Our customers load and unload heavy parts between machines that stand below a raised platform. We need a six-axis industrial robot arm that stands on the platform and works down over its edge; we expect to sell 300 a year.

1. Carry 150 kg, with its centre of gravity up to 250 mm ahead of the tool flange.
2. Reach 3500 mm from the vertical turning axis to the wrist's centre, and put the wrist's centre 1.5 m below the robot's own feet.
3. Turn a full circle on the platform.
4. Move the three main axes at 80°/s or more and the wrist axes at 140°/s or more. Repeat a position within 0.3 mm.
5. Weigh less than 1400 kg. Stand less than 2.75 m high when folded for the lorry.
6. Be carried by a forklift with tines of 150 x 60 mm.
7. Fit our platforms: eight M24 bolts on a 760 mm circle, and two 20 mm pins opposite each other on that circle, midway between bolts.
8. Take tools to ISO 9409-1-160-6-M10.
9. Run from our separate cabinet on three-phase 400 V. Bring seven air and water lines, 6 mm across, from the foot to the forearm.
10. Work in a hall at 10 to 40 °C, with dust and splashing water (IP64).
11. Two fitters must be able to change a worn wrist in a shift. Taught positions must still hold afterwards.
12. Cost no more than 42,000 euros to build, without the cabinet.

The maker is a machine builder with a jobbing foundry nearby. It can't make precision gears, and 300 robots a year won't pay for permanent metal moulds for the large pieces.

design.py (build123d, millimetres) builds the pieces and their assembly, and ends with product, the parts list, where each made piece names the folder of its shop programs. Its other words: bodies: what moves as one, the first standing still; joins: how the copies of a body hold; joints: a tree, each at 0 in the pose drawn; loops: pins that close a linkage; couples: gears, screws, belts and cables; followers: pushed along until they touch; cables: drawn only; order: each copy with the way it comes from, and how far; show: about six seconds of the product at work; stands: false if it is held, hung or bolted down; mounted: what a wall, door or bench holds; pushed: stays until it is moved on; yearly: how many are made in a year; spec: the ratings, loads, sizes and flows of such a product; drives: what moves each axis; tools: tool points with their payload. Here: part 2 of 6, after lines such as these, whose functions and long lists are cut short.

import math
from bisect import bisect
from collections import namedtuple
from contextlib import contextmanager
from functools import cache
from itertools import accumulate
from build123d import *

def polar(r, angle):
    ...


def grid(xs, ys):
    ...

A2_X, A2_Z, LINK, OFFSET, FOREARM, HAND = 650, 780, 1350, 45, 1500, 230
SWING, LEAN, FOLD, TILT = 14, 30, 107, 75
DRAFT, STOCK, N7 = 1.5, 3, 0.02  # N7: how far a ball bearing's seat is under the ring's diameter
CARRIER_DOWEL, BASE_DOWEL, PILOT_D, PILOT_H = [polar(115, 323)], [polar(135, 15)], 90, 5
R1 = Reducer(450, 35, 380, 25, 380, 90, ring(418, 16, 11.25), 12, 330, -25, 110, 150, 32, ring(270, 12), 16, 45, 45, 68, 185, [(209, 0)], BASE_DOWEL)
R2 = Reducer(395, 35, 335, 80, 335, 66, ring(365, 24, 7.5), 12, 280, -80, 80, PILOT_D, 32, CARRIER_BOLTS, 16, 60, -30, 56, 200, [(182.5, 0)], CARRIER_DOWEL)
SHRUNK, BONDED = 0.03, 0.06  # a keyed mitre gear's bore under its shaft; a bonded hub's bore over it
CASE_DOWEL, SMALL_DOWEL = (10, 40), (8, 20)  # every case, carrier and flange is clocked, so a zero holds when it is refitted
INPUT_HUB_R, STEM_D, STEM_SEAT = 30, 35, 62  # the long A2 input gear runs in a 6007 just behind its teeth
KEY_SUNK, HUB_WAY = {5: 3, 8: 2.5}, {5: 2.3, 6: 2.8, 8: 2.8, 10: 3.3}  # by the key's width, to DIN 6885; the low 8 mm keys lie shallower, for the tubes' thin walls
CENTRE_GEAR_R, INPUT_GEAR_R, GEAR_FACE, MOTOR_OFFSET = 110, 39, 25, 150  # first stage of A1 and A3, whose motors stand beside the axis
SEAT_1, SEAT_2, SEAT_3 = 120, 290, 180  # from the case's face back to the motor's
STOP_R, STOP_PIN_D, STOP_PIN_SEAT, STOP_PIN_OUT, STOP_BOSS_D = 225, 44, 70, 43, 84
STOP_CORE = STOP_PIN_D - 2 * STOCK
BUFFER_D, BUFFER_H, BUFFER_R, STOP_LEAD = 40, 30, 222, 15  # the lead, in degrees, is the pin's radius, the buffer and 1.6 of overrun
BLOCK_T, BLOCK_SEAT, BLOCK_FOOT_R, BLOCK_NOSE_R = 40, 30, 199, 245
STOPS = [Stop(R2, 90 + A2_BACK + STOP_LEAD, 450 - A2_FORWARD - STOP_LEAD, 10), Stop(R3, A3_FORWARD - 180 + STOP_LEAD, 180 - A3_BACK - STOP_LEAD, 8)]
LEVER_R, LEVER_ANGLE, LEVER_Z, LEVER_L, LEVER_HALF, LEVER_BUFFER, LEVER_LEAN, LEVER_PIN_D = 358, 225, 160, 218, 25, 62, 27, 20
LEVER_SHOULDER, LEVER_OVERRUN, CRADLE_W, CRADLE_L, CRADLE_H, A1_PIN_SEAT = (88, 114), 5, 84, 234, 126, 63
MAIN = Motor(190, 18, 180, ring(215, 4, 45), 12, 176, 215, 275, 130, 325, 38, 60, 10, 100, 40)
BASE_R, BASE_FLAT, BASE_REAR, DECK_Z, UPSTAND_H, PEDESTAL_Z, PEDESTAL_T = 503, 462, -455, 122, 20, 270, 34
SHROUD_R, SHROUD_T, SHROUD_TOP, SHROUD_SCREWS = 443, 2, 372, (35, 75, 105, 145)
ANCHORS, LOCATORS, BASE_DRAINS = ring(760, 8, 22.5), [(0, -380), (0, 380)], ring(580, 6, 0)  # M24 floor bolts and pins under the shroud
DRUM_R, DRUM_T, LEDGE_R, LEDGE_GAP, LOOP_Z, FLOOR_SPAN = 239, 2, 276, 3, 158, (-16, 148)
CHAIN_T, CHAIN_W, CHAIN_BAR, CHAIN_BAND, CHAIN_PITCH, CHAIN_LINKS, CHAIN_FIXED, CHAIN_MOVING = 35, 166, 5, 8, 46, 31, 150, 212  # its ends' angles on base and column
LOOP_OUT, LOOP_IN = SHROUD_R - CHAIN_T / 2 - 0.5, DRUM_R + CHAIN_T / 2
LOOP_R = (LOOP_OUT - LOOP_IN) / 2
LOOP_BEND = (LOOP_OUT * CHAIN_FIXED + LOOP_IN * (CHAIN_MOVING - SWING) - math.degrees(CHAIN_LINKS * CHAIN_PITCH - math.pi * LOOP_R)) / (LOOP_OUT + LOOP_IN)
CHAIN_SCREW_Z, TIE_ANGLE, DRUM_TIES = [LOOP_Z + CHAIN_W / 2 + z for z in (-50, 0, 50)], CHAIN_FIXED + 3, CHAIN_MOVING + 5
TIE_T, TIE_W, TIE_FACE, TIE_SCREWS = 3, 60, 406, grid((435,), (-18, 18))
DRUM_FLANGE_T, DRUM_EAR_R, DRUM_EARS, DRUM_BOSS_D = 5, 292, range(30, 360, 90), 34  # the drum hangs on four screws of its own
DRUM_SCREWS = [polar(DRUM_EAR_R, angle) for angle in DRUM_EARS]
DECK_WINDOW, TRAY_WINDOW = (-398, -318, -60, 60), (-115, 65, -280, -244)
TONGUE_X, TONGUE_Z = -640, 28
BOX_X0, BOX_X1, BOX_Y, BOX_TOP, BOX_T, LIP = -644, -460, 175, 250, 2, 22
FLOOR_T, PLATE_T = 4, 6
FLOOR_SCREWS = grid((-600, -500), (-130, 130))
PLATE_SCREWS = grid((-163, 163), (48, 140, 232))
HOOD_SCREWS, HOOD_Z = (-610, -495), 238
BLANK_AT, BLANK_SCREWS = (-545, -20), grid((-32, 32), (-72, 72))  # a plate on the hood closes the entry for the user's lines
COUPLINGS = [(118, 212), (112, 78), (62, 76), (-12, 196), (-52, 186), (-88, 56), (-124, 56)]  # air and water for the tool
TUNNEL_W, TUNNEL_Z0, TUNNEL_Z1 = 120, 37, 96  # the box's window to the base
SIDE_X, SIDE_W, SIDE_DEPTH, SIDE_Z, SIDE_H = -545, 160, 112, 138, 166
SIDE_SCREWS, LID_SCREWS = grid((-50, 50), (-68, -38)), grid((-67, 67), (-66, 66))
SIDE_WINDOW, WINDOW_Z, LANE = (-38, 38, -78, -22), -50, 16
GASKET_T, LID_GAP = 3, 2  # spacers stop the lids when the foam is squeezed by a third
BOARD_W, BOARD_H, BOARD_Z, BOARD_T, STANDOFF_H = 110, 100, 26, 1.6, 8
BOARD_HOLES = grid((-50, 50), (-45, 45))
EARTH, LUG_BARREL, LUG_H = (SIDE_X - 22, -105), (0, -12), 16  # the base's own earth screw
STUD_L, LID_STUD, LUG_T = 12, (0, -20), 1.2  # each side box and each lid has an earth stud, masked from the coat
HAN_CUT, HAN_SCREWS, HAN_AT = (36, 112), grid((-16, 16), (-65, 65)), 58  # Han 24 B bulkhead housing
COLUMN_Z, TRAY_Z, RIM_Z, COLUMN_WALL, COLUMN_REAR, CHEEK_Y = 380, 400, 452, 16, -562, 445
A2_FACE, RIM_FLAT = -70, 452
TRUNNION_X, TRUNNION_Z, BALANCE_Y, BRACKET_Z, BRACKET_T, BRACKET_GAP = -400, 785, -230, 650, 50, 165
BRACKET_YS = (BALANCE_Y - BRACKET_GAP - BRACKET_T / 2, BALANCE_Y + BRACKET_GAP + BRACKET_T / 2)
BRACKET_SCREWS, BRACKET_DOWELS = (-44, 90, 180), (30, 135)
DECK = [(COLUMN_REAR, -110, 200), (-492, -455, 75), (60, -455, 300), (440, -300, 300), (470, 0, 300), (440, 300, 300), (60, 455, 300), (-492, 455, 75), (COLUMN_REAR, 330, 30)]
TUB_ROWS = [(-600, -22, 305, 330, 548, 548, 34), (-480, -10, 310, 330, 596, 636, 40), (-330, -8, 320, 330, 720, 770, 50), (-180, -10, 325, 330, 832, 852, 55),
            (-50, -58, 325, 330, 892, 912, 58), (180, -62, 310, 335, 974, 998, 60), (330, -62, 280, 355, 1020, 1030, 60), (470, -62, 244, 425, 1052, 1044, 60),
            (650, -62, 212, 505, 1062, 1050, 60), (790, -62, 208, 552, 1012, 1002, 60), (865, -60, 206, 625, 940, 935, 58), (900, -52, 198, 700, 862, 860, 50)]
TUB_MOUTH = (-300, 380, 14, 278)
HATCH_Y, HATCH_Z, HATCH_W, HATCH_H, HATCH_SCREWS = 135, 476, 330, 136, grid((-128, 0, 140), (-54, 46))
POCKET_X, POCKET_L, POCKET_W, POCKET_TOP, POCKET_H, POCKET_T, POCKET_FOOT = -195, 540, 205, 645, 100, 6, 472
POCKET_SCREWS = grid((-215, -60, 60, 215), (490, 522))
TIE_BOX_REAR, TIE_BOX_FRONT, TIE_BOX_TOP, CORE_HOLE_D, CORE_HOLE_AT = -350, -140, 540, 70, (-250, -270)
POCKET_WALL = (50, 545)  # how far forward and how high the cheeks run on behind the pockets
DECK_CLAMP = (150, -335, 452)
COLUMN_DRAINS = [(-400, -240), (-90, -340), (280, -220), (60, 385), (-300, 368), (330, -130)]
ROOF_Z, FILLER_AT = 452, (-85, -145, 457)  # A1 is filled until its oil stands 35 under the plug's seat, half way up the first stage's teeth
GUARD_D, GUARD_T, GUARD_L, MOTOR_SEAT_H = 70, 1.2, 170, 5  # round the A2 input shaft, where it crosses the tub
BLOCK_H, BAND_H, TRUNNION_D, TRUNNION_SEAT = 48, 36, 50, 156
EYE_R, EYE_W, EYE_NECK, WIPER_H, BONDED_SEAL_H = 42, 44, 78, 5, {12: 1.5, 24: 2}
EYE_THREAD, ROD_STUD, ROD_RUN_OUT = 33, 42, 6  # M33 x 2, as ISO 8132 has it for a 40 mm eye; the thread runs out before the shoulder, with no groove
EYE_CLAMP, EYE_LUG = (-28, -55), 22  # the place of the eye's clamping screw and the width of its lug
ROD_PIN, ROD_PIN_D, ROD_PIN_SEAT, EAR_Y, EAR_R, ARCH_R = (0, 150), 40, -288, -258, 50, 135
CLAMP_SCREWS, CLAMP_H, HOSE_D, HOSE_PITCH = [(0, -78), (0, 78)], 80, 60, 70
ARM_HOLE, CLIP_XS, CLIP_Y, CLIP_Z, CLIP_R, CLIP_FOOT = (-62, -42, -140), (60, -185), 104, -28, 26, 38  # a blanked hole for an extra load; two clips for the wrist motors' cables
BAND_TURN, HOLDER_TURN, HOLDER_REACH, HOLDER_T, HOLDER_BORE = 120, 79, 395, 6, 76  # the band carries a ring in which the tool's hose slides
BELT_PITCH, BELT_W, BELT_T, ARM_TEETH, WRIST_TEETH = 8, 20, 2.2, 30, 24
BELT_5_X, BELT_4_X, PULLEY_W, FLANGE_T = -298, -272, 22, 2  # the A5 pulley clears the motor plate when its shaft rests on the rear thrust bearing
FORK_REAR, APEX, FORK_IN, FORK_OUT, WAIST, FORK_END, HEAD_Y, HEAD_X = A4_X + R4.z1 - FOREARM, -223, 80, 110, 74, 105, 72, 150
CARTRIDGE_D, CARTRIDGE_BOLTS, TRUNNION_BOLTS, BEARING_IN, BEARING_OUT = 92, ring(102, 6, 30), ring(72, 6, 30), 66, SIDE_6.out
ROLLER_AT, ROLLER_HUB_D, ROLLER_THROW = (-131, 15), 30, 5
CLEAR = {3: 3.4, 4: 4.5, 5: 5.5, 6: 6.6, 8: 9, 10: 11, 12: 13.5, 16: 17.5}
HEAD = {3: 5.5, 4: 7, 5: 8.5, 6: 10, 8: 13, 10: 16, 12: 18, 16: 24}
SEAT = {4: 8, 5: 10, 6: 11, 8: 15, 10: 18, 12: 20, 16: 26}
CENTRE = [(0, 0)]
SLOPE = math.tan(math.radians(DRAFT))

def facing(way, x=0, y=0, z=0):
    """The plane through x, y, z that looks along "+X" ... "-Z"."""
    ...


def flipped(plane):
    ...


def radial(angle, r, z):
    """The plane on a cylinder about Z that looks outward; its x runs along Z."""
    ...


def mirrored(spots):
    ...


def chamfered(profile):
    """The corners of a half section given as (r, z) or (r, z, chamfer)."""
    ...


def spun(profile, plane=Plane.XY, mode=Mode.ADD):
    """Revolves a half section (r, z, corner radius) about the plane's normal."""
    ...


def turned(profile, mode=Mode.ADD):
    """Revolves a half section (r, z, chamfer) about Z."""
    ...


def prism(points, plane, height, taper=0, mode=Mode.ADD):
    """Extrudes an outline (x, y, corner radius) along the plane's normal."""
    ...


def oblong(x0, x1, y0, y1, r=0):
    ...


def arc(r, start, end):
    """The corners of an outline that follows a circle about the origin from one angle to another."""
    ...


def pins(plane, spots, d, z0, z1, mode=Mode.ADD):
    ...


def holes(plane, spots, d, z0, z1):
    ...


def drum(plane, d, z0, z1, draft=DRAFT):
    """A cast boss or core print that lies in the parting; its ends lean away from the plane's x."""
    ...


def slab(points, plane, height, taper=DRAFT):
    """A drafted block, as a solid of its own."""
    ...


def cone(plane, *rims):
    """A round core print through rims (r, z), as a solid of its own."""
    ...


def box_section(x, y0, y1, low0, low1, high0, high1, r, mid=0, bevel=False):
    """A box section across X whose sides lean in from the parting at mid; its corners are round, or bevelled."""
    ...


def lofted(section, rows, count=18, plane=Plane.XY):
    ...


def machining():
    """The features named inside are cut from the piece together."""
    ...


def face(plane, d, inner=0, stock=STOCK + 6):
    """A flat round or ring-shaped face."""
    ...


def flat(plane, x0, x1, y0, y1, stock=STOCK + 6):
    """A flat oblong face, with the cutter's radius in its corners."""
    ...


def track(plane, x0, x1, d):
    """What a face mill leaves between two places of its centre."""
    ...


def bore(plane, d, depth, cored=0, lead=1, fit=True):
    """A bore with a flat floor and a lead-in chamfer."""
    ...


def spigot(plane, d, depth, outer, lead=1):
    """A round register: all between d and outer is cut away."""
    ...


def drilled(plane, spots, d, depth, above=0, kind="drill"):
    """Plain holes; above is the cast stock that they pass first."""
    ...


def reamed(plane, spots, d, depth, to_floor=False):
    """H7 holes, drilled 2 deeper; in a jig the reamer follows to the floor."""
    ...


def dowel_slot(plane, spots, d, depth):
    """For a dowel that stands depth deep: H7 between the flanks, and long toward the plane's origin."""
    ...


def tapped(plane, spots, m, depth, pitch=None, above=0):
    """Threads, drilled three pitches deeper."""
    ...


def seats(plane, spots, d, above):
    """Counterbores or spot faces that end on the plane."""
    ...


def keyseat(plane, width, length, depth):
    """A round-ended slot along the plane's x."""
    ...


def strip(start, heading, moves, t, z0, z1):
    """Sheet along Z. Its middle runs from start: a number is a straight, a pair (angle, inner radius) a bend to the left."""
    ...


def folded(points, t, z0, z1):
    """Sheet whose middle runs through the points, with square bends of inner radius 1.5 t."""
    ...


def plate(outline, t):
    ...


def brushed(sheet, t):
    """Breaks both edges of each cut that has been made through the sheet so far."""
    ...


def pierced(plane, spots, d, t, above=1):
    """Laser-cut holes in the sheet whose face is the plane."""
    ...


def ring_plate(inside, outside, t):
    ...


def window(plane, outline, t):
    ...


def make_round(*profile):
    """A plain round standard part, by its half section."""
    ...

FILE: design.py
def make_bevel(bevel, bore, key, fit=-SHRUNK):
    """Hardened mitre gear with its apex at the origin; a tooth and the keyway point along +X."""
    m, pitch, slant = bevel.module, bevel.module * bevel.teeth / 2, math.sqrt(0.5)
    virtual, toe = pitch / slant, 1 - bevel.face * slant / pitch
    base, roll = virtual * math.cos(math.radians(20)), lambda a: math.tan(a) - a
    flank = []
    for up in (-1.25 * m, -0.4 * m, 0.3 * m, m):
        half = (math.pi * m - 0.3) / 4 / virtual + roll(math.radians(20)) - roll(math.acos(min(base / (virtual + up), 1)))
        flank.append(((pitch + up * slant) / (pitch - up * slant), math.degrees(half / slant)))
    star = [polar(cone, 360 * k / bevel.teeth + side * half) for k in range(bevel.teeth) for side in (-1, 1) for cone, half in flank[::-side]]
    tip, root = (pitch + 0.98 * m * slant, pitch - 0.98 * m * slant), (pitch - 2.5 * m * slant, pitch + 2.5 * m * slant)
    with BuildPart() as gear:
        add(Solid.make_loft([Wire.make_polygon([(x * z, y * z, z) for x, y in star]) for z in (10, bevel.back + 1)], ruled=True))
        inside = (root[0] * toe, root[1] * toe)
        spun([((bore + fit) / 2, bevel.recess), (inside[0] - 1, bevel.recess), (inside[0] - 1, min(inside[1], bevel.recess - 0.5)), (tip[0] * toe, tip[1] * toe), tip, root, (bevel.hub / 2, root[1] + 2), (bevel.hub / 2, bevel.back - 1),
              (bore / 2 + bevel.land, bevel.back - 1), (bore / 2 + bevel.land, bevel.back), ((bore + fit) / 2, bevel.back)], mode=Mode.INTERSECT)
        prism(oblong(0, bore / 2 + HUB_WAY[key], -key / 2, key / 2), Plane.XY, bevel.back, mode=Mode.SUBTRACT)
    return gear.part


def pulley_r(teeth):
    return round(teeth * BELT_PITCH / 2 / math.pi - 0.69, 2)


def flange_r(teeth):
    return round(pulley_r(teeth) + 3.5)


def make_belt(teeth, span):
    """Along X from one pulley's centre; the teeth stay undrawn."""
    with BuildPart() as belt:
        with BuildSketch():
            SlotCenterPoint((span / 2, 0), (span, 0), 2 * (pulley_r(teeth) + BELT_T))
            SlotCenterPoint((span / 2, 0), (span, 0), 2 * pulley_r(teeth), mode=Mode.SUBTRACT)
        extrude(amount=BELT_W)
    return belt.part


def make_wrist_belt():
    """Along X from the cartridge's pulley, with the roller inside it; the teeth stay undrawn."""
    r = pulley_r(WRIST_TEETH)
    with BuildPart() as belt:
        for out, mode in ((r + BELT_T, Mode.ADD), (r, Mode.SUBTRACT)):
            with BuildSketch():
                Polygon((0, 0), (-APEX, 0), (ROLLER_AT[0] - APEX, ROLLER_AT[1]), align=None)
                offset(amount=out)
            extrude(amount=BELT_W, mode=mode)
    return belt.part


ROLLER_Z, ROLLER_SCREW, ROLLER_SEAT = BEARING_OUT + 2 - FORK_OUT, [(ROLLER_THROW, 0)], 36


def make_roller_hub():
    """Turned about its screw by the hexagon; z = 0 on its foot."""
    r = ROLLER_HUB_D / 2
    with BuildPart() as hub:
        with BuildSketch():
            RegularPolygon(r + 3, 6, major_radius=False)
        extrude(amount=ROLLER_Z - 0.05)
        spun([(0, ROLLER_Z - 1), (r, ROLLER_Z - 1), (r, ROLLER_Z + 24.05), (r + 2.5, ROLLER_Z + 24.05), (r + 2.5, ROLLER_Z + 26), (0, ROLLER_Z + 26)])
        holes(Plane.XY, ROLLER_SCREW, 8.4, 0, ROLLER_SEAT)
        holes(Plane.XY, ROLLER_SCREW, 14, ROLLER_SEAT, ROLLER_Z + 26)
    return hub.part


def make_tension_roller():
    """With its sealed bearing; the pulleys' flanges guide the belt."""
    r, bore, top = pulley_r(WRIST_TEETH), ROLLER_HUB_D / 2 + 0.05, PULLEY_W + 1
    return pulley(WRIST_TEETH, [(bore, 0), (21, 0), (21, 1), (r, 1, 0.5), (r, top, 0.5), (21, top), (21, top + 1), (bore, top + 1)], 1)


def make_cable_clip():
    """The cables run along X through its ring; it stands on z = 0 with its screw at the origin."""
    with BuildPart() as clip:
        prism(oblong(-10, 10, -9, CLIP_FOOT, 3), Plane.XY, 4)
        pins(facing("+X", 0, CLIP_FOOT, CLIP_R + 4), CENTRE, 2 * CLIP_R + 6, -10, 10)
        holes(facing("+X", 0, CLIP_FOOT, CLIP_R + 4), CENTRE, 2 * CLIP_R - 1, -10, 10)
        holes(Plane.XY, CENTRE, CLEAR[6], 0, 4)
    return clip.part


def make_hose_bush():
    """Split, with a flange and a barb for the holder's plate; z = 0 under the flange."""
    r, hose = HOLDER_BORE / 2, HOSE_D / 2 + 2
    return make_round((hose, 6, 3), (r + 5, 6, 1), (r + 5, 0), (r, 0), (r, -HOLDER_T), (r + 0.8, -HOLDER_T), (r - 1, -HOLDER_T - 5), (hose, -HOLDER_T - 5, 3))


def make_hose_clamp():
    """The hoses run along X; the clamp's two halves are drawn as one."""
    with BuildPart() as clamp:
        prism([(-90, 0), (90, 0), (90, 22), (70, 22), (70, CLAMP_H - 4, 30), (-70, CLAMP_H - 4, 30), (-70, 22), (-90, 22)], facing("+X", -20), 40)
        holes(facing("+X"), grid((-HOSE_PITCH / 2, HOSE_PITCH / 2), (CLAMP_H / 2,)), HOSE_D + 1, -20, 20)
        holes(Plane.XY, CLAMP_SCREWS, CLEAR[8], 0, 22)
    return clamp.part


def make_connector():
    """Han 24 B bulkhead housing with its insert and two locking levers; z = 0 on the wall."""
    with BuildPart() as housing:
        prism(oblong(-22, 22, -70, 70, 5), Plane.XY, 5)
        prism(oblong(-20, 20, -58, 58, 4), Plane.XY, 28)
        prism(oblong(-17, 17, -54, 54, 2), Plane.XY, -14)
        prism(oblong(-16, 16, -53, 53, 2), Plane.XY.offset(28), -10, mode=Mode.SUBTRACT)
        for y in (-50, 42):
            for x in (-26, 20):
                prism(oblong(x, x + 6, y, y + 8), Plane.XY.offset(12), 26)
        holes(Plane.XY, HAN_SCREWS, CLEAR[4], 0, 5)
    return housing.part


def grommet_body(x, y, r, wall):
    """Flange, neck and barb for a window of half width x and half height y."""
    prism(oblong(-x - 3, x + 3, -y - 3, y + 3, r + 3), Plane.XY, 3)
    prism(oblong(-x, x, -y, y, r), Plane.XY, -wall)
    prism(oblong(-x - 0.8, x + 0.8, -y - 0.8, y + 0.8, r + 0.8), facing("-Z", z=-wall), 2, 30)


def make_grommet(*rows):
    """Split cable entry through the two walls between a side box and the main box; rows are (spots, diameter)."""
    with BuildPart() as grommet:
        grommet_body(SIDE_WINDOW[1], SIDE_WINDOW[3] - WINDOW_Z, 10, 2 * BOX_T)
        for spots, d in rows:
            holes(Plane.XY, spots, d, -2 * BOX_T - 2, 3)
    return grommet.part


def make_tunnel_grommet():
    x, y = TUNNEL_W / 2, (TUNNEL_Z1 - TUNNEL_Z0) / 2
    with BuildPart() as grommet:
        grommet_body(x, y, 15, BOX_T)
        prism(oblong(3 - x, x - 3, 3 - y, y - 3, 12), Plane.XY.offset(3), -BOX_T - 5, mode=Mode.SUBTRACT)
    return grommet.part


def make_earth_lug(m):
    """Its barrel stands upright beside the screw."""
    with BuildPart() as lug:
        prism(oblong(-7, 7, -16, 7, 6), Plane.XY, LUG_T)
        pins(Plane.XY, [LUG_BARREL], 6.5, 0, LUG_H)
        holes(Plane.XY, CENTRE, m + 0.4, 0, LUG_T)
    return lug.part


def make_fitting(thread, length, flats, high, nose=0, bore=0):
    """A screwed fitting with a hexagon and a round nose (d, length); z = 0 on its seat."""
    with BuildPart() as fitting:
        with BuildSketch():
            RegularPolygon(flats / 2, 6, major_radius=False)
        extrude(amount=high)
        pins(Plane.XY, CENTRE, thread, -length, 0)
        if nose:
            spun(chamfered([(0, high), (nose[0] / 2, high), (nose[0] / 2, high + nose[1], 1), (0, high + nose[1])]))
        if bore:
            holes(Plane.XY, CENTRE, bore, -length, high + 50)
    return fitting.part


def make_oil_plug():
    """DIN 908 M12 x 1.5, with a magnet."""
    with BuildPart() as plug:
        spun(chamfered([(0, -11), (6, -11, 0.8), (6, 0), (8.5, 0), (8.5, 3, 0.5), (0, 3)]))
        with BuildSketch(Plane.XY.offset(3)):
            RegularPolygon(3, 6, major_radius=False)
        extrude(amount=-7, mode=Mode.SUBTRACT)
    return plug.part


def make_buffer(d, high, m):
    """Polyurethane on a steel plate with a stud."""
    return make_round((0, -m - 2), (m / 2, -m - 2, 0.6), (m / 2, 0), (d / 2, 0), (d / 2, high, d / 10), (0, high))


def make_trunnion_bush():
    r = TRUNNION_D / 2 + 0.02
    return make_round((r, -5, 0.5), (35, -5), (35, 0), (27.53, 0), (27.53, 30, 0.5), (r, 30))


def make_accumulator():
    """Diaphragm accumulator, with its gas valve on top."""
    with BuildPart() as vessel:
        spun([(4, -18), (12, -18), (12, 0), (18, 0), (18, 36), (68, 46, 45), (68, 270, 45), (12, 282), (12, 300), (0, 300), (0, 272), (60, 262, 38), (60, 54, 38), (4, 44)])
    return vessel.part


def make_rod_eye():
    """Rod end with a maintenance-free bearing about X. The rod comes from -Z, is screwed home to its shoulder, and is clamped in the slit neck."""
    side, (y, z), half = facing("+X"), EYE_CLAMP, EYE_LUG / 2
    with BuildPart() as eye:
        pins(side, CENTRE, 2 * EYE_R, -EYE_W / 2, EYE_W / 2)
        pins(Plane.XY, CENTRE, EYE_W - 1, -EYE_NECK, 0)
        prism(oblong(y - half, 0, z - half, z + half, 4), side.offset(-half), EYE_LUG)
        prism(oblong(y - EYE_LUG, 0, -EYE_NECK, z + half + 1), side.offset(-1), 2, mode=Mode.SUBTRACT)
        pins(side, [EYE_CLAMP], 8, -half, half)
        pins(side, [EYE_CLAMP], HEAD[8], -half - 8, -half)
        holes(side, CENTRE, ROD_PIN_D + 0.04, -EYE_W, EYE_W)
        holes(Plane.XY, CENTRE, EYE_THREAD, -EYE_NECK, ROD_STUD + 2 - EYE_NECK)
        holes(Plane.XY, CENTRE, EYE_THREAD + 1, -EYE_NECK, ROD_RUN_OUT - EYE_NECK)
    return eye.part

# ---------------------------------------------------------------- base frame


CRADLE = Plane(polar(LEVER_R, LEVER_ANGLE), polar(1, LEVER_ANGLE), (0, 0, 1))
LEVER_PIVOT = Plane(CRADLE.origin + Vector(0, 0, LEVER_Z), CRADLE.y_dir, CRADLE.x_dir)  # looks outward, with its y up
TIE_FRAME = Rot(0, 0, TIE_ANGLE)


def lever_cradle():
    """Two cheeks for the stop lever's pin, and two horns that its buffers and shoulders meet."""
    lean, half, floor = math.radians(LEVER_LEAN), CRADLE_W / 2, LEVER_Z - 32

    def vee(low):
        side = [((LEVER_HALF + BUFFER_H + z * math.sin(lean)) / math.cos(lean), z) for z in (low - LEVER_Z, 100)]
        return [*side, *((-y, z) for y, z in side[::-1])]

    with BuildPart() as cradle:
        prism(oblong(-half - 1, half + 1, -CRADLE_L / 2, CRADLE_L / 2, 8), CRADLE.offset(DECK_Z - 4), CRADLE_H, DRAFT)
        prism(vee(LEVER_Z + 30), LEVER_PIVOT.offset(-half - 5), CRADLE_W + 10, mode=Mode.SUBTRACT)
        with BuildPart(mode=Mode.SUBTRACT):
            prism(vee(floor), LEVER_PIVOT.offset(-half), CRADLE_W)
            prism(oblong(-BLOCK_T / 2 - 0.8, BLOCK_T / 2 + 0.8, -120, 120), CRADLE.offset(floor), 120, -DRAFT, Mode.INTERSECT)
    return cradle.part


@cache
def base_form():
    """The base frame's outside as cast, parted under its foot."""
    floor = Plane.XY.offset(-STOCK)
    with BuildPart() as form:
        spun([(0, -STOCK), (BASE_R + 0.5, -STOCK), (BASE_R - 1, 36, 14), (458, DECK_Z + STOCK, 8), (SHROUD_R + 4, DECK_Z + STOCK), (SHROUD_R + 3, DECK_Z + UPSTAND_H + STOCK), (424, DECK_Z + UPSTAND_H + STOCK),
              (422, DECK_Z - 2, 6), (204, DECK_Z - 2, 14), (190, PEDESTAL_Z + STOCK, 4), (0, PEDESTAL_Z + STOCK)])
        prism(oblong(BASE_REAR, 600, -BASE_FLAT, BASE_FLAT), floor, 300, DRAFT, Mode.INTERSECT)
        prism(oblong(TONGUE_X, -420, -BOX_Y - 8, BOX_Y + 8, 20), floor, TONGUE_Z + 2 * STOCK, DRAFT)
        for spot in ANCHORS + LOCATORS:
            spun([(0, 100), (35, 100), (33, DECK_Z + 5, 3), (0, DECK_Z + 5)], Plane((*spot, 0)))
        add(lever_cradle())
    return form.part


@cache
def base_prints():
    """Core prints: the underside, the centre hole, the window in the deck and the tunnel."""
    return [cone(Plane.XY, (430, -50), (434, -STOCK)), cone(Plane.XY, (R1.pilot / 2 - STOCK + 1, 200), (R1.pilot / 2 - STOCK - 2, 320)),
            slab(oblong(*DECK_WINDOW, 15), Plane.XY.offset(DECK_Z - 24), 50), slab(oblong(-500, -445, -70, 70, 10), Plane.XY.offset(TONGUE_Z + STOCK), 68)]


@cache
def base_room():
    """The hollow under the deck, between ribs and anchor bosses, and the cables' tunnel."""
    with BuildPart() as room:
        spun([(0, -STOCK), (476, -STOCK), (476, 30, 10), (436, DECK_Z - 19, 10), (184, DECK_Z - 19, 16), (168, PEDESTAL_Z - 36, 14), (0, PEDESTAL_Z - 36)])
        prism(oblong(BASE_REAR + 24, 600, 24 - BASE_FLAT, BASE_FLAT - 24), Plane.XY.offset(-STOCK), 300, mode=Mode.INTERSECT)
        holes(Plane.XY, ANCHORS, 64, -STOCK, DECK_Z)
        holes(Plane.XY, LOCATORS, 50, -STOCK, DECK_Z)
        with Locations((0, 0, 80)), PolarLocations(340, len(ANCHORS), 22.5):
            Box(300, 14, 110, mode=Mode.SUBTRACT)
        prism(oblong(-60, 60, TONGUE_Z + 8, 94, 15), facing("+X", -470), 60)
        add(base_prints()[:3])
    return room.part


def make_base_frame():
    with BuildPart() as base:
        add(base_form())
        add(base_room(), mode=Mode.SUBTRACT)
        top, tongue = facing("+Z", z=PEDESTAL_Z), facing("+Z", z=TONGUE_Z)
        with machining():
            drilled(facing("+Z", z=200), BASE_DRAINS, 8, 200, kind="tooling")
            face(facing("-Z"), 2 * BASE_R + 10, 680, STOCK)
            flat(facing("-Z"), TONGUE_X - 6, -440, -BOX_Y - 16, BOX_Y + 16, STOCK)
            face(top, 390, R1.pilot - 30, STOCK)
            bore(top, R1.pilot, 8, R1.pilot - 2 * STOCK)
            drilled(top, R1.out_bolts, CLEAR[16], PEDESTAL_T + 1)
            seats(facing("-Z", z=PEDESTAL_Z - PEDESTAL_T), R1.out_bolts, SEAT[16], 5)
            dowel_slot(top, mirrored(BASE_DOWEL), 16, 20)
            upstand = facing("+Z", z=DECK_Z + UPSTAND_H)
            face(upstand, 2 * SHROUD_R + 12, 842, STOCK)
            spigot(upstand, 2 * SHROUD_R, UPSTAND_H, 2 * SHROUD_R + 44)
            tapped(Plane(TIE_FRAME * upstand.location), TIE_SCREWS, 5, 10)
            reamed(LEVER_PIVOT.offset(CRADLE_W / 2 + 1), CENTRE, LEVER_PIN_D, CRADLE_W + 3)
            seats(facing("+Z", z=DECK_Z + 2), ANCHORS, 48, STOCK)
            drilled(facing("+Z", z=DECK_Z + 2), ANCHORS, 26, DECK_Z + 2.5)
            reamed(facing("-Z"), LOCATORS, 20, 40)
            flat(tongue, TONGUE_X - 6, BASE_REAR - 2, -BOX_Y - 16, BOX_Y + 16, STOCK)
            tapped(tongue, [*FLOOR_SCREWS, EARTH], 8, 14)
            for angle in SHROUD_SCREWS:
                for turn in (0, 180):
                    tapped(radial(angle + turn, SHROUD_R, DECK_Z + 10), CENTRE, 6, 11)
    return base.part


def make_base_shroud():
    """One half of the casing over the harness's loop and the floor bolts; each slides off sideways, past the connector box."""
    with BuildPart() as shroud:
        strip(polar(SHROUD_R + SHROUD_T / 2, 0.1), 90.1, [(179.8, SHROUD_R)], SHROUD_T, DECK_Z, SHROUD_TOP)
        brushed(shroud, SHROUD_T)
        with machining():
            for angle in SHROUD_SCREWS:
                pierced(radial(angle, SHROUD_R + SHROUD_T, DECK_Z + 10), CENTRE, 7, SHROUD_T)
    return shroud.part


def make_loop_floor():
    """Welded into one half of the shroud, with which it slides off past the ledge; the chain's bend rolls on it."""
    start, end, r = *FLOOR_SPAN, LEDGE_R + LEDGE_GAP
    with BuildPart() as floor:
        plate([*arc(SHROUD_R, start, end), *arc(r, end, 0)[:-1], (r, r * math.tan(math.radians(start)))], DRUM_T)
    return floor.part


def make_tie_bracket():
    """The chain's fixed end is screwed to it. Folded about its Z; its X points outward and its Y up."""
    x, y = TIE_FACE - TIE_T / 2, DECK_Z + UPSTAND_H + TIE_T / 2
    with BuildPart() as bracket:
        folded([(SHROUD_R - 1, y), (x, y), (x, LOOP_Z + CHAIN_W)], TIE_T, -TIE_W / 2, TIE_W / 2)
        with machining():
            pierced(facing("+Y", 0, y + TIE_T / 2), TIE_SCREWS, CLEAR[5], TIE_T)
            pierced(facing("+X", TIE_FACE), grid(CHAIN_SCREW_Z, (0,)), 6.4, TIE_T)
    return bracket.part


def make_loop_drum():
    """Turns with the column. With A1 at zero, its hole lies over the zeroing cartridge and the oil drain."""
    with BuildPart() as tube:
        rolled_tube(2 * DRUM_R, DRUM_T, COLUMN_Z - DRUM_FLANGE_T - LOOP_Z)
        with machining():
            pierced(radial(-R1.gauge, DRUM_R - 1.5, COLUMN_Z - R1.gauge_z - 16 - LOOP_Z), CENTRE, 70, 3 * DRUM_T, 2)
            pierced(radial(DRUM_TIES, DRUM_R, -LOOP_Z), grid(CHAIN_SCREW_Z, (0,)), 6.4, DRUM_T)
    return tube.part


def make_drum_flange():
    """Passes outside the A1 reducer's flange and its screws; its ears reach past the ledge, for the driver."""
    rim, half = DRUM_R + 4, 13
    foot, outline = math.degrees(math.asin(half / rim)), []
    for angle in DRUM_EARS:
        tip = [Vector(DRUM_EAR_R + half, y).rotate(Axis.Z, angle) for y in (-half, half)]
        outline += [*((p.X, p.Y, half) for p in tip), *arc(rim, angle + foot, angle + DRUM_EARS.step - foot)]
    with BuildPart() as flange:
        plate(outline, DRUM_FLANGE_T)
        with machining():
            pierced(facing("+Z", z=DRUM_FLANGE_T), CENTRE, R1.flange + 2, DRUM_FLANGE_T)
            pierced(facing("+Z", z=DRUM_FLANGE_T), DRUM_SCREWS, CLEAR[8], DRUM_FLANGE_T)
    return flange.part


def make_drum_ledge():
    """Carries the part of the chain that is wound on the drum."""
    with BuildPart() as ledge:
        ring_plate(DRUM_R - 2 * DRUM_T, LEDGE_R, DRUM_T)
    return ledge.part


CHAIN_ENDS = [radial(TIE_ANGLE, TIE_FACE, 0), radial(DRUM_TIES - SWING, DRUM_R, 0)]  # the faces that its end brackets are screwed to


def along_chain(length):
    """The place so far from the chain's fixed end, with its X along the chain."""
    outer = LOOP_OUT * math.radians(CHAIN_FIXED - LOOP_BEND)
    if length < outer:
        return Rot(0, 0, CHAIN_FIXED - math.degrees(length / LOOP_OUT)) * Pos(LOOP_OUT, 0) * Rot(0, 0, -90)
    if length < outer + math.pi * LOOP_R:
        return Rot(0, 0, LOOP_BEND) * Pos(LOOP_IN + LOOP_R, 0) * Rot(0, 0, math.degrees((outer - length) / LOOP_R)) * Pos(LOOP_R, 0) * Rot(0, 0, -90)
    return Rot(0, 0, LOOP_BEND + math.degrees((length - outer - math.pi * LOOP_R) / LOOP_IN)) * Pos(LOOP_IN, 0) * Rot(0, 0, 90)


def make_chain_run(on_drum):
    """The energy chain, in the base's frame: two side bands, two crossbars a link, and a bracket at each end.
    It is drawn as it lies, in two runs that part over the ledge's gap, without its hinges, separators and combs."""
    z0, z1 = LOOP_Z, LOOP_Z + CHAIN_W
    turns = [(LOOP_BEND - CHAIN_FIXED, LOOP_OUT), (-180, LOOP_R), (CHAIN_MOVING - SWING - LOOP_BEND, LOOP_IN)]

    def band(t, less=0):
        strip(polar(LOOP_OUT, CHAIN_FIXED), CHAIN_FIXED - 90, [(angle, r - t / 2) for angle, r in turns], t, z0 + less, z1 - less)

    with BuildPart() as chain:
        band(CHAIN_T)
        with BuildPart(mode=Mode.SUBTRACT):
            band(CHAIN_T - 2 * CHAIN_BAR, CHAIN_BAND)
        with Locations(*(along_chain(CHAIN_PITCH * (k + 0.5)) * Pos(0, 0, (z0 + z1) / 2) for k in range(CHAIN_LINKS))):
            Box(CHAIN_PITCH / 2, CHAIN_T + 6, CHAIN_W - 2 * CHAIN_BAND, mode=Mode.SUBTRACT)
        prism(oblong(z0, z1, -20, 26), CHAIN_ENDS[0], CHAIN_BAR)
        strip(polar(DRUM_R + CHAIN_BAR / 2, CHAIN_MOVING - SWING), CHAIN_MOVING - SWING + 90, [(2 * (DRUM_TIES - CHAIN_MOVING), DRUM_R)], CHAIN_BAR, z0, z1)
        for end in CHAIN_ENDS:
            holes(end, grid(CHAIN_SCREW_Z, (0,)), CLEAR[5], -1, CHAIN_BAR + 1)
        pins(Plane.XY, CENTRE, 2 * LEDGE_R + LEDGE_GAP + (-0.2 if on_drum else 0.2), z0 - 1, z1 + 1, Mode.INTERSECT if on_drum else Mode.SUBTRACT)
    return chain.part


def make_stop_lever():
    """A1's trailing stop; Y runs from its pin to its tip. Its weight keeps it on the side where it was thrown."""
    tip, overrun = STOP_PIN_D / 2 - 2, math.radians(LEVER_OVERRUN)
    shoulder = [((LEVER_HALF + BUFFER_H - y * math.sin(overrun)) / math.cos(overrun), y, 2) for y in LEVER_SHOULDER]  # lies flat on the horn
    side = [(LEVER_HALF, -LEVER_HALF, LEVER_HALF), (LEVER_HALF, LEVER_SHOULDER[0], 5), *shoulder, (tip, LEVER_L - 40, 20), (tip, LEVER_L, 6)]
    with BuildPart() as lever:
        plate([*side, *((-x, y, r) for x, y, r in side[::-1])], BLOCK_T)
        with machining():
            drilled(facing("+Z", z=BLOCK_T), CENTRE, LEVER_PIN_D + 0.5, BLOCK_T + 1)
            for seat in LEVER_SEATS:
                tapped(seat, CENTRE, 10, 14)
    return lever.part


LEVER_SEATS = [facing(way, side * LEVER_HALF, LEVER_BUFFER, BLOCK_T / 2) for way, side in (("+X", 1), ("-X", -1))]


# ---------------------------------------------------------------- connector box, with a side box for power and one for the resolver board

BOX_Z, HOOD_TOP = TONGUE_Z + FLOOR_T, BOX_TOP + BOX_T + 3


def make_box_floor():
    with BuildPart() as floor:
        plate(oblong(BOX_X0, BOX_X1, -BOX_Y, BOX_Y, 4), FLOOR_T)
        brushed(floor, FLOOR_T)
        with machining():
            pierced(facing("+Z", z=FLOOR_T), FLOOR_SCREWS, CLEAR[8], FLOOR_T)
            pierced(facing("+Z", z=FLOOR_T), [EARTH], 40, FLOOR_T)  # the earth lug lies on the base's bare iron
    return floor.part


def make_box_body():
    x0, x1, y = BOX_X0 + BOX_T / 2, BOX_X1 - BOX_T / 2, BOX_Y - BOX_T / 2
    with BuildPart() as body:
        folded([(x0, LIP - BOX_Y), (x0, -y), (x1, -y), (x1, y), (x0, y), (x0, BOX_Y - LIP)], BOX_T, BOX_Z, BOX_TOP)
        with machining():
            window(facing("+X", BOX_X1), oblong(-TUNNEL_W / 2, TUNNEL_W / 2, TUNNEL_Z0, TUNNEL_Z1, 15), BOX_T)
            pierced(facing("-X", BOX_X0), mirrored(PLATE_SCREWS), 6.4, BOX_T)
            for way, side in (("-Y", -1), ("+Y", 1)):
                wall = facing(way, SIDE_X, side * BOX_Y, SIDE_Z)
                upright = lambda spots: [(x, -side * z) for x, z in spots]
                pierced(wall, upright([*SIDE_SCREWS, *((x - SIDE_X, HOOD_Z - SIDE_Z) for x in HOOD_SCREWS)]), 6.4, BOX_T)
                window(wall, oblong(*SIDE_WINDOW[:2], *sorted(-side * z for z in SIDE_WINDOW[2:]), 10), BOX_T)
    return body.part


def make_box_hood():
    """Folded about its Z, which runs along the base's X."""
    y, top = BOX_Y + BOX_T / 2, HOOD_TOP - BOX_T / 2
    with BuildPart() as hood:
        folded([(-y, HOOD_Z - 11), (-y, top), (y, top), (y, HOOD_Z - 11)], BOX_T, BOX_X0, BOX_X1 + 8)
        with machining():
            for side in (-1, 1):
                for x in HOOD_SCREWS:
                    pierced(facing("+X" if side > 0 else "-X", side * (BOX_Y + BOX_T), HOOD_Z, x), CENTRE, 6, BOX_T)
            entry = Plane((BLANK_AT[1], HOOD_TOP, BLANK_AT[0]), (0, 0, 1), (0, 1, 0))
            pierced(entry, BLANK_SCREWS, 6.4, BOX_T)
            window(entry, oblong(-22, 22, -60, 60, 6), BOX_T)
    return hood.part


def make_blanking_plate():
    with BuildPart() as blank:
        plate(oblong(-42, 42, -82, 82, 6), BOX_T)
        with machining():
            pierced(facing("+Z", z=BOX_T), BLANK_SCREWS, 6, BOX_T)
    return blank.part


def make_connector_plate():
    """Its X runs along the base's Y, its Z into the box."""
    with BuildPart() as panel:
        plate(oblong(-BOX_Y, BOX_Y, BOX_Z - 2, BOX_TOP + 5, 6), PLATE_T)
        brushed(panel, PLATE_T)
        with machining():
            pierced(facing("+Z", z=PLATE_T), PLATE_SCREWS, 6, PLATE_T)
            pierced(facing("+Z", z=PLATE_T), COUPLINGS, 16.5, PLATE_T)
    return panel.part


def side_box(hand):
    """Its wall on the main box lies at y = 0; the connector looks along hand x X."""
    x, y = SIDE_W / 2 - BOX_T / 2, SIDE_DEPTH - BOX_T / 2
    with BuildPart() as body:
        folded([(LIP - SIDE_W / 2, y), (-x, y), (-x, BOX_T / 2), (x, BOX_T / 2), (x, y), (SIDE_W / 2 - LIP, y)], BOX_T, -SIDE_H / 2, SIDE_H / 2)
        wall, end = facing("-Y"), facing("+X" if hand > 0 else "-X", hand * SIDE_W / 2, HAN_AT)
        with machining():
            pierced(wall, SIDE_SCREWS, 6, BOX_T)
            window(wall, oblong(*SIDE_WINDOW, 10), BOX_T)
            pierced(facing("+Y", 0, SIDE_DEPTH), LID_SCREWS, 6.4, BOX_T)
            window(end, oblong(-HAN_CUT[0] / 2, HAN_CUT[0] / 2, -HAN_CUT[1] / 2, HAN_CUT[1] / 2, 2), BOX_T)
            pierced(end, HAN_SCREWS, CLEAR[4], BOX_T)
            pierced(facing("-X" if hand > 0 else "+X", -hand * SIDE_W / 2, HAN_AT), CENTRE, 6, BOX_T)  # the earth stud, reached through the connector's cut-out
            if hand < 0:
                pierced(wall, [(x, z + BOARD_Z) for x, z in BOARD_HOLES], 4.2, BOX_T)
    return body.part


def make_power_box():
    return side_box(1)


def make_data_box():
    return side_box(-1)


def make_side_box_end():
    with BuildPart() as end:
        plate(oblong(-SIDE_W / 2, SIDE_W / 2, 0, SIDE_DEPTH, 5), BOX_T)
    return end.part


def make_side_box_lid():
    with BuildPart() as lid:
        plate(oblong(-SIDE_W / 2, SIDE_W / 2, -SIDE_H / 2 - BOX_T, SIDE_H / 2 + BOX_T, 5), BOX_T)
        with machining():
            pierced(facing("+Z", z=BOX_T), [*LID_SCREWS, LID_STUD], 6, BOX_T)
    return lid.part


def make_lid_gasket():
    with BuildPart() as gasket:
        plate(oblong(-SIDE_W / 2, SIDE_W / 2, -SIDE_H / 2 - BOX_T, SIDE_H / 2 + BOX_T, 5), GASKET_T)
        top = facing("+Z", z=GASKET_T)
        with machining():
            pierced(top, LID_SCREWS, 9.5, GASKET_T)
            window(top, oblong(LIP - SIDE_W / 2, SIDE_W / 2 - LIP, 8 - SIDE_H / 2, SIDE_H / 2 - 8, 5), GASKET_T)
    return gasket.part


def make_resolver_board():
    """Digitises the six resolvers and the windings' temperatures, and keeps the zero points; its lamp is read with the lid off."""
    with BuildPart() as board:
        prism(oblong(-BOARD_W / 2, BOARD_W / 2, -BOARD_H / 2, BOARD_H / 2), Plane.XY, BOARD_T)
        holes(Plane.XY, BOARD_HOLES, 3.2, 0, BOARD_T)
    return board.part

# ---------------------------------------------------------------- rotating column

SEAT_A1, SEAT_A2 = facing("-Z", z=COLUMN_Z), facing("-Y", A2_X, A2_FACE, A2_Z)
MOTOR_A1 = facing("+Z", 0, MOTOR_OFFSET, COLUMN_Z + SEAT_1)
MOTOR_A2 = facing("+Y", A2_X, A2_FACE + SEAT_2, A2_Z)
REAR_FACE = Plane((COLUMN_REAR + SLOPE * (HATCH_Z - TRAY_Z), HATCH_Y, HATCH_Z), (0, -1, 0), (-1, 0, SLOPE))
HOSE_PAD = Plane(DECK_CLAMP)
CHAMBER_1 = [(R1.flange / 2 + 10, 420), (204, ROOF_Z), (0, ROOF_Z)]  # the roof over the A1 reducer
FILLER_1, STOP_SEAT_1 = Plane(FILLER_AT), facing("-Z", *polar(LEVER_R, LEVER_ANGLE - 180), COLUMN_Z)
STEM_BOSS = SEAT_A2.offset(-R2.back - 5)  # the back of the A2 gear chamber
POCKET_PADS = {-1: facing("-Y", POCKET_X, -CHEEK_Y), 1: flipped(facing("-Y", POCKET_X, CHEEK_Y))}


def pocket_screws(side):
    return [(x, -side * z) for x, z in POCKET_SCREWS]


def tub(rows, bevel=False):
    """A loft whose sections crowd where its top and bottom close in."""
    run = [0, *accumulate(math.hypot(b[0] - a[0], b[3] - a[3], b[4] - a[4]) for a, b in zip(rows, rows[1:]))]
    return lofted(lambda _, x, y0, y1, low, near, far, r: box_section(x, y0, y1, low, low, near, far, r, low + r + 10, bevel), [(s, *row) for s, row in zip(run, rows)], 16)


def cheek(y0, y1, rear, shoulder):
    """A wall up to the brackets' seats."""
    with BuildPart() as wall:
        prism(oblong(-620, 0, y0, y1), Plane.XY.offset(TRAY_Z), 270, DRAFT)
        prism([(-620, TRAY_Z), (-70, TRAY_Z), (-165, BRACKET_Z + STOCK, 12), (rear, BRACKET_Z + STOCK, 12), (-620, shoulder)], facing("-Y", 0, 500), 1000, mode=Mode.INTERSECT)
    return wall.part


@cache
def column_form():
    """The column's outside as cast, parted under its tray."""
    tray, inside = Plane.XY.offset(TRAY_Z), [(x * 0.95, y * 0.935, r * 0.8) for x, y, r in DECK]
    with BuildPart() as deck:
        prism(DECK, tray, RIM_Z - TRAY_Z, DRAFT)
        fillet(deck.edges().group_by(Axis.Z)[-1], 8)
        prism(inside, tray.offset(COLUMN_WALL), 60, -8, Mode.SUBTRACT)
        prism(oblong(*TRAY_WINDOW, 16), tray, 30, -6, Mode.SUBTRACT)
    with BuildPart() as walls:
        add([cheek(-470, BRACKET_YS[0] + 32, -520, 600), cheek(BRACKET_YS[1] - 31, BRACKET_YS[1] + 48, -478, 470), cheek(CHEEK_Y - 30, 470, -520, 600)])
        for side in (-1, 1):
            prism(oblong(-200, POCKET_WALL[0], *sorted((side * (CHEEK_Y - 28), side * 470)), 8), tray, POCKET_WALL[1] - TRAY_Z, DRAFT)
        prism(DECK, tray, 300, DRAFT, Mode.INTERSECT)
    with BuildPart() as body:
        add(tub(TUB_ROWS))
        prism(oblong(COLUMN_REAR, 1000, -500, 500), tray, 700, DRAFT, Mode.INTERSECT)
    with BuildPart() as form:
        add([deck.part, walls.part, body.part])
        low = COLUMN_Z - STOCK
        spun([(0, low), (R1.flange / 2 + 10, low), (R1.flange / 2 + 11, TRAY_Z), *CHAMBER_1])
        spun([(428, TRAY_Z + 1), (431, COLUMN_Z), (SHROUD_R + 4, COLUMN_Z), (SHROUD_R + 6, TRAY_Z + 1)])
        add(slab(oblong(-420, TIE_BOX_FRONT, -420, -55), tray, TIE_BOX_TOP - TRAY_Z) - slab(oblong(-640, TIE_BOX_REAR, -384, -76, 64), tray, 160, -3))
        prism([(-190, -66), (-135, -66), (-30, -50), (-30, -20), (-190, 10)], tray, BRACKET_Z - TRAY_Z - 6, DRAFT)  # leads the inner cheek into the tub's wall
        add([cone(Plane((*spot, 0)), (DRUM_BOSS_D / 2 - 1, low), (DRUM_BOSS_D / 2, TRAY_Z)) for spot in DRUM_SCREWS])
        x, y, z = DECK_CLAMP
        prism(oblong(x - 30, x + 30, y - 98, y + 98, 10), tray, z - TRAY_Z, 3)
        spun([(0, -FILLER_AT[2] + ROOF_Z - 4), (22, -FILLER_AT[2] + ROOF_Z - 4), (20, STOCK), (0, STOCK)], FILLER_1)
        spun([(0, STOCK), (STOP_BOSS_D / 2 - 2, STOCK), (STOP_BOSS_D / 2, COLUMN_Z - TRAY_Z), (0, COLUMN_Z - TRAY_Z)], STOP_SEAT_1)
        add(drum(SEAT_A2, R2.flange + 14, -40, 0.5))
        add(drum(MOTOR_A2, 256, -60, 1))
    return form.part


@cache
def column_prints():
    """Core prints: the mouth, the A1 chamber, the nose's underside, the hatch, the cable window, the near cheek's recess, the stop pin's hole and the tie box's floor."""
    tray = Plane.XY.offset(TRAY_Z)
    return [slab(oblong(*TUB_MOUTH, 110), Plane.XY.offset(700), 400), cone(Plane.XY, (R1.spigot / 2 - 6, 330), (R1.spigot / 2 - STOCK, COLUMN_Z + 30)), slab(oblong(365, 960, -135, 330, 30), tray, 552),
            slab(oblong(-620, -540, HATCH_Y - 125, HATCH_Y + 135, 10), tray, 118), slab(oblong(-90, 90, -110, -30, 10), Plane.XY.offset(ROOF_Z), 108),
            slab(oblong(-478, TIE_BOX_FRONT - 12, -420, -325, 10), tray, 225) & cheek(-470, -300, -520, 600), cone(STOP_SEAT_1, (STOP_CORE / 2 - 2, 50), (STOP_CORE / 2, STOCK)),
            cone(Plane((*CORE_HOLE_AT, TRAY_Z)), (CORE_HOLE_D / 2 - 2, -50), (CORE_HOLE_D / 2, 0))]


@cache
def column_room():
    """The tub round the A1 motor, the two gear chambers and the cables' ways."""
    wall = COLUMN_WALL
    rows = [(x - wall * max(x - A2_X, 0) / 250, y0 + wall, y1 - wall, low + wall + 2, near - wall - 2, far - wall - 2, (r - wall) * 0.7) for x, y0, y1, low, near, far, r in TUB_ROWS]
    with BuildPart() as room:
        add(tub(rows, True))
        prism(oblong(COLUMN_REAR + 22, 1000, -500, 500), Plane.XY.offset(TRAY_Z + wall), 700, mode=Mode.INTERSECT)
        prism(oblong(TIE_BOX_REAR + wall + 8, TIE_BOX_FRONT - wall - 4, TRAY_Z + wall, TIE_BOX_TOP - wall, 16), facing("-Y", 0, -74), 337)
        with BuildPart(mode=Mode.SUBTRACT):
            spun([(0, TRAY_Z), (R1.flange / 2 + 11, TRAY_Z), *CHAMBER_1])
            pins(MOTOR_A1, CENTRE, 250, -100, STOCK)
            pins(STOP_SEAT_1, CENTRE, STOP_BOSS_D - 8, -A1_PIN_SEAT - 14, 0)
            back = -R2.back - 5
            spun([(0, 0), (R2.flange / 2 + 4, 0), (R2.flange / 2 + 4, -42), (R2.spigot / 2 + 15, -58), (R2.spigot / 2 + 15, back), (R2.spigot / 2, back - 16), (60, back - 16), (50, back - 26), (0, back - 26)], SEAT_A2)
            pins(MOTOR_A2, CENTRE, 250, -38, 0)
            for y, thick in ((20, 96), (236, 72)):  # ribs that feed the two A2 bosses from the roof
                prism(oblong(A2_X - 55, A2_X + 55, A2_Z + 95, 1100), facing("-Y", 0, y), thick)
        add(column_prints()[0])
        prism([(-520, TRAY_Z + wall + 4, 10), (-255, TRAY_Z + wall + 4, 10), (-255, 470, 10), (-125, 470, 10), (-178, BRACKET_Z - 42, 12), (-390, BRACKET_Z - 42, 20), (-520, 520, 20)], facing("-Y", 0, 40), 88)  # under the inner bracket
        prism([(-536, TRAY_Z + wall + 4, 10), (-370, TRAY_Z + wall + 4), (-370, BRACKET_Z - 42), (-472, BRACKET_Z - 42, 20), (-536, 540, 20)], facing("-Y", 0, -12), 36)
        for x0, x1, low in ((-462, TIE_BOX_REAR + 2, TRAY_Z + wall + 4), (TIE_BOX_REAR + wall + 8, -178, TIE_BOX_TOP + 2)):  # behind the near cheek
            prism(oblong(x0, x1, low, BRACKET_Z - 42, 10), facing("-Y", 0, -372), 39)
        pins(Plane.XY, [CORE_HOLE_AT], CORE_HOLE_D, TRAY_Z, TRAY_Z + wall + 1)  # the tie box's core rests here and on the tub's
        pins(facing("-Y", -275, 0, 475), CENTRE, CORE_HOLE_D - 10, 40, 80)
        pins(SEAT_A1, CENTRE, R1.spigot - 2 * STOCK, -54, 10)
        pins(STOP_SEAT_1, CENTRE, STOP_CORE, STOCK - A1_PIN_SEAT, STOCK)
        pins(MOTOR_A1, CENTRE, MAIN.pilot - 2 * STOCK, -66, 10)
        pins(SEAT_A2, CENTRE, R2.spigot - 2 * STOCK, -R2.back - 5, 20)
        pins(STEM_BOSS, CENTRE, STEM_SEAT - 12, -36, 1)
        pins(MOTOR_A2, CENTRE, MAIN.pilot - 2 * STOCK, -60, 20)
        prism(oblong(-120, 110, -40, 32, 15), REAR_FACE.offset(10), -50)
        prism(oblong(-75, 75, ROOF_Z + 12, 545, 25), facing("-Y", 0, -20), 60)
    return room.part


def reducer_seat(plane, unit, depth):
    face(plane, unit.flange + 24, unit.spigot - 30, STOCK + 3)
    bore(plane, unit.spigot, depth, unit.spigot - 2 * STOCK)
    tapped(plane, unit.case_bolts, unit.m, 28)
    dowel_slot(plane, unit.case_dowel, CASE_DOWEL[0], CASE_DOWEL[1] / 2)


def motor_seat(plane, sunk=False):
    if sunk:
        flat(plane, -98, 98, -97, 97, STOCK)
    else:
        face(plane, 272, MAIN.pilot - 30)
    bore(plane, MAIN.pilot, MOTOR_SEAT_H, MAIN.pilot - 2 * STOCK)
    tapped(plane, MAIN.bolts, MAIN.m, 26)


def make_column():
    with BuildPart() as column:
        add(column_form())
        add(column_room(), mode=Mode.SUBTRACT)
        with machining():
            drilled(facing("+Z", z=470), COLUMN_DRAINS, 8, 100, kind="tooling")
            reducer_seat(SEAT_A1, R1, 54)
            seats(SEAT_A1, mirrored(DRUM_SCREWS), DRUM_BOSS_D + 2, STOCK)
            tapped(SEAT_A1, mirrored(DRUM_SCREWS), 8, 18)
            face(STOP_SEAT_1, STOP_BOSS_D + 2, stock=STOCK)
            bore(STOP_SEAT_1, STOP_PIN_D, A1_PIN_SEAT)
            seats(FILLER_1, CENTRE, 24, STOCK)
            tapped(FILLER_1, CENTRE, 12, 27, 1.5)
            reducer_seat(SEAT_A2, R2, R2.back + 2)
            bore(STEM_BOSS, STEM_SEAT - N7, 21, STEM_SEAT - 12, 0.5)
            motor_seat(MOTOR_A1, True)
            motor_seat(MOTOR_A2)
            for y in BRACKET_YS:
                seat = facing("+Z", TRUNNION_X, y, BRACKET_Z)
                track(seat.shift_origin((TRUNNION_X, y - 2.5, BRACKET_Z)), -165, 215, 63)
                tapped(seat, [(x, 0) for x in BRACKET_SCREWS], 12, 34)
                reamed(seat, [(x, 0) for x in BRACKET_DOWELS], 16, 22)
            flat(facing("-Y", -260, -RIM_FLAT, TRAY_Z), -65, 65, -12, POCKET_FOOT - TRAY_Z + 4, 6)  # where the gate was
            for side, pad in POCKET_PADS.items():
                flat(pad, -290, POCKET_WALL[0] - POCKET_X + 10, *sorted(-side * z for z in (POCKET_FOOT - 8, BRACKET_Z + 15)), 9)
                tapped(pad, pocket_screws(side), 12, 22)
            tapped(HOSE_PAD, CLAMP_SCREWS, 8, 20)
            tapped(REAR_FACE, HATCH_SCREWS, 6, 12)
    return column.part


def make_hatch_cover():
    with BuildPart() as cover:
        plate(oblong(-HATCH_W / 2, HATCH_W / 2 + 20, -HATCH_H / 2, HATCH_H / 2, 12), 3)
        brushed(cover, 3)
        with machining():
            pierced(facing("+Z", z=3), HATCH_SCREWS, 7, 3)
    return cover.part


def make_guard_ring():
    """Lies under the A2 motor's pilot, bedded in the flange's sealant."""
    with BuildPart() as disc:
        ring_plate(GUARD_D / 2 - 3, MAIN.pilot / 2 - 0.4, GUARD_T)
    return disc.part


def rolled_tube(d, t, length):
    """Its seam lies on +X."""
    strip(polar((d - t) / 2, 0.05), 90.05, [(359.9, d / 2 - t)], t, 0, length)


def make_guard_tube():
    with BuildPart() as tube:
        rolled_tube(GUARD_D, GUARD_T, GUARD_L)
    return tube.part


def make_fork_pocket():
    """For a forklift's tine. Folded about its Z; its X points away from the column and its Y up."""
    t = POCKET_T
    with BuildPart() as pocket:
        folded([(t / 2, POCKET_FOOT), (t / 2, POCKET_TOP - t / 2), (POCKET_W - t / 2, POCKET_TOP - t / 2), (POCKET_W - t / 2, POCKET_TOP - POCKET_H)], t, -POCKET_L / 2, POCKET_L / 2)
        with machining():
            window(Plane((0, POCKET_TOP, 0), (0, 0, 1), (0, 1, 0)), oblong(-135, 135, 58, 148, 12), t)
        brushed(pocket, t)
        with machining():
            pierced(Plane((0, 0, 0), (0, 0, 1), (-1, 0, 0)), POCKET_SCREWS, 14, t)
    return pocket.part


def make_pocket_floor():
    with BuildPart() as floor:
        plate(oblong(POCKET_T, POCKET_W - POCKET_T, -POCKET_L / 2, POCKET_L / 2), POCKET_T)
        brushed(floor, POCKET_T)
    return floor.part


def block_screws(stop):
    """The case screws that hold a stop block."""
    middle = polar(stop.unit.flange / 2, (stop.start + stop.end) / 2)
    return sorted(stop.unit.case_bolts, key=lambda spot: round(math.dist(spot, middle)))[:stop.screws]


def buffer_seats(stop):
    return [Plane((*polar(BUFFER_R, angle), BLOCK_T / 2), (0, 0, 1), polar(1, angle + turn)) for angle, turn in ((stop.start, -90), (stop.end, 90))]


def stop_block(stop):
    """A segment on a reducer's flange, with a nose for a buffer at each end of the range; the pin passes outside its foot."""
    a, b, middle, half = stop.start, stop.end, (stop.start + stop.end) / 2, 7.5 * stop.screws - 2.5
    with BuildPart() as block:
        plate([polar(BLOCK_NOSE_R, a), polar(BLOCK_NOSE_R, a + 4), *arc(BLOCK_FOOT_R, a + 25, b - 25), polar(BLOCK_NOSE_R, b - 4), polar(BLOCK_NOSE_R, b), *arc(BLOCK_FOOT_R, b, middle + half),
               *arc(stop.unit.body / 2 + 2, middle + half, middle - half), *arc(BLOCK_FOOT_R, middle - half, a)], BLOCK_T)
        brushed(block, BLOCK_T)
        with machining():
            seats(facing("+Z", z=BLOCK_SEAT), block_screws(stop), SEAT[12], BLOCK_T - BLOCK_SEAT)
            drilled(facing("+Z", z=BLOCK_SEAT), block_screws(stop), CLEAR[12], BLOCK_SEAT + 1)
            for seat in buffer_seats(stop):
                tapped(seat, CENTRE, 10, 14)
    return block.part


def make_a2_stop_block():
    return stop_block(STOPS[0])


def make_stop_block():
    """For A3."""
    return stop_block(STOPS[1])


# ---------------------------------------------------------------- zeroing cartridge: a gauge presses its pin into the carrier's notch

GAUGE_CLIP, GAUGE_CLIP_Z = (3.2, 7, 0.6), -4.5  # groove, outside and thickness of the DIN 6799 clip that keeps the pin in when the cap is off
GAUGE_BORE, GAUGE_RECESS_Z, GAUGE_PLAY = 7.5, -3.5, 0.06  # the clip moves in a recess in the nose, and the pin's head is its second guide


def make_gauge_cartridge():
    r = GAUGE_BORE / 2
    with BuildPart() as cartridge:
        turned([(r, -8), (6, -8, 0.8), (6, -2), (5.2, -2), (5.2, 0), (8, 0, 0.3), (8, 7, 0.3), (5.2, 7), (5.2, 9), (6, 9), (6, 16.5, 0.8), (r, 16.5), (r, 2), (2, 2),
                (2, GAUGE_RECESS_Z), (r, GAUGE_RECESS_Z)])
        with machining():
            keyseat(facing("+Z", z=16.5), 2, 18, 1.5)  # for a screwdriver
    return cartridge.part


def make_gauge_pin():
    head, root, top = (GAUGE_BORE - GAUGE_PLAY) / 2, GAUGE_CLIP[0] / 2, GAUGE_CLIP_Z + GAUGE_CLIP[2] + 0.05
    with BuildPart() as pin:
        turned([(0, -7), (1.97, -7, 1.6), (1.97, GAUGE_CLIP_Z), (root, GAUGE_CLIP_Z), (root, top), (1.97, top), (1.97, 14), (head, 14), (head, 19, 0.4), (0, 19)])
    return pin.part


def make_gauge_cap():
    with BuildPart() as cap:
        turned([(6, 7), (8, 7, 0.3), (8, 24, 1), (0, 24), (0, 19), (5.5, 19), (5.5, 17.5), (6, 17.5)])
        with machining():
            keyseat(facing("+Z", z=24), 2, 22, 2)
    return cap.part


def make_gauge_spring():
    with BuildPart() as spring:
        spun(oblong(2.9, 3.5, 0, 12))
    return spring.part
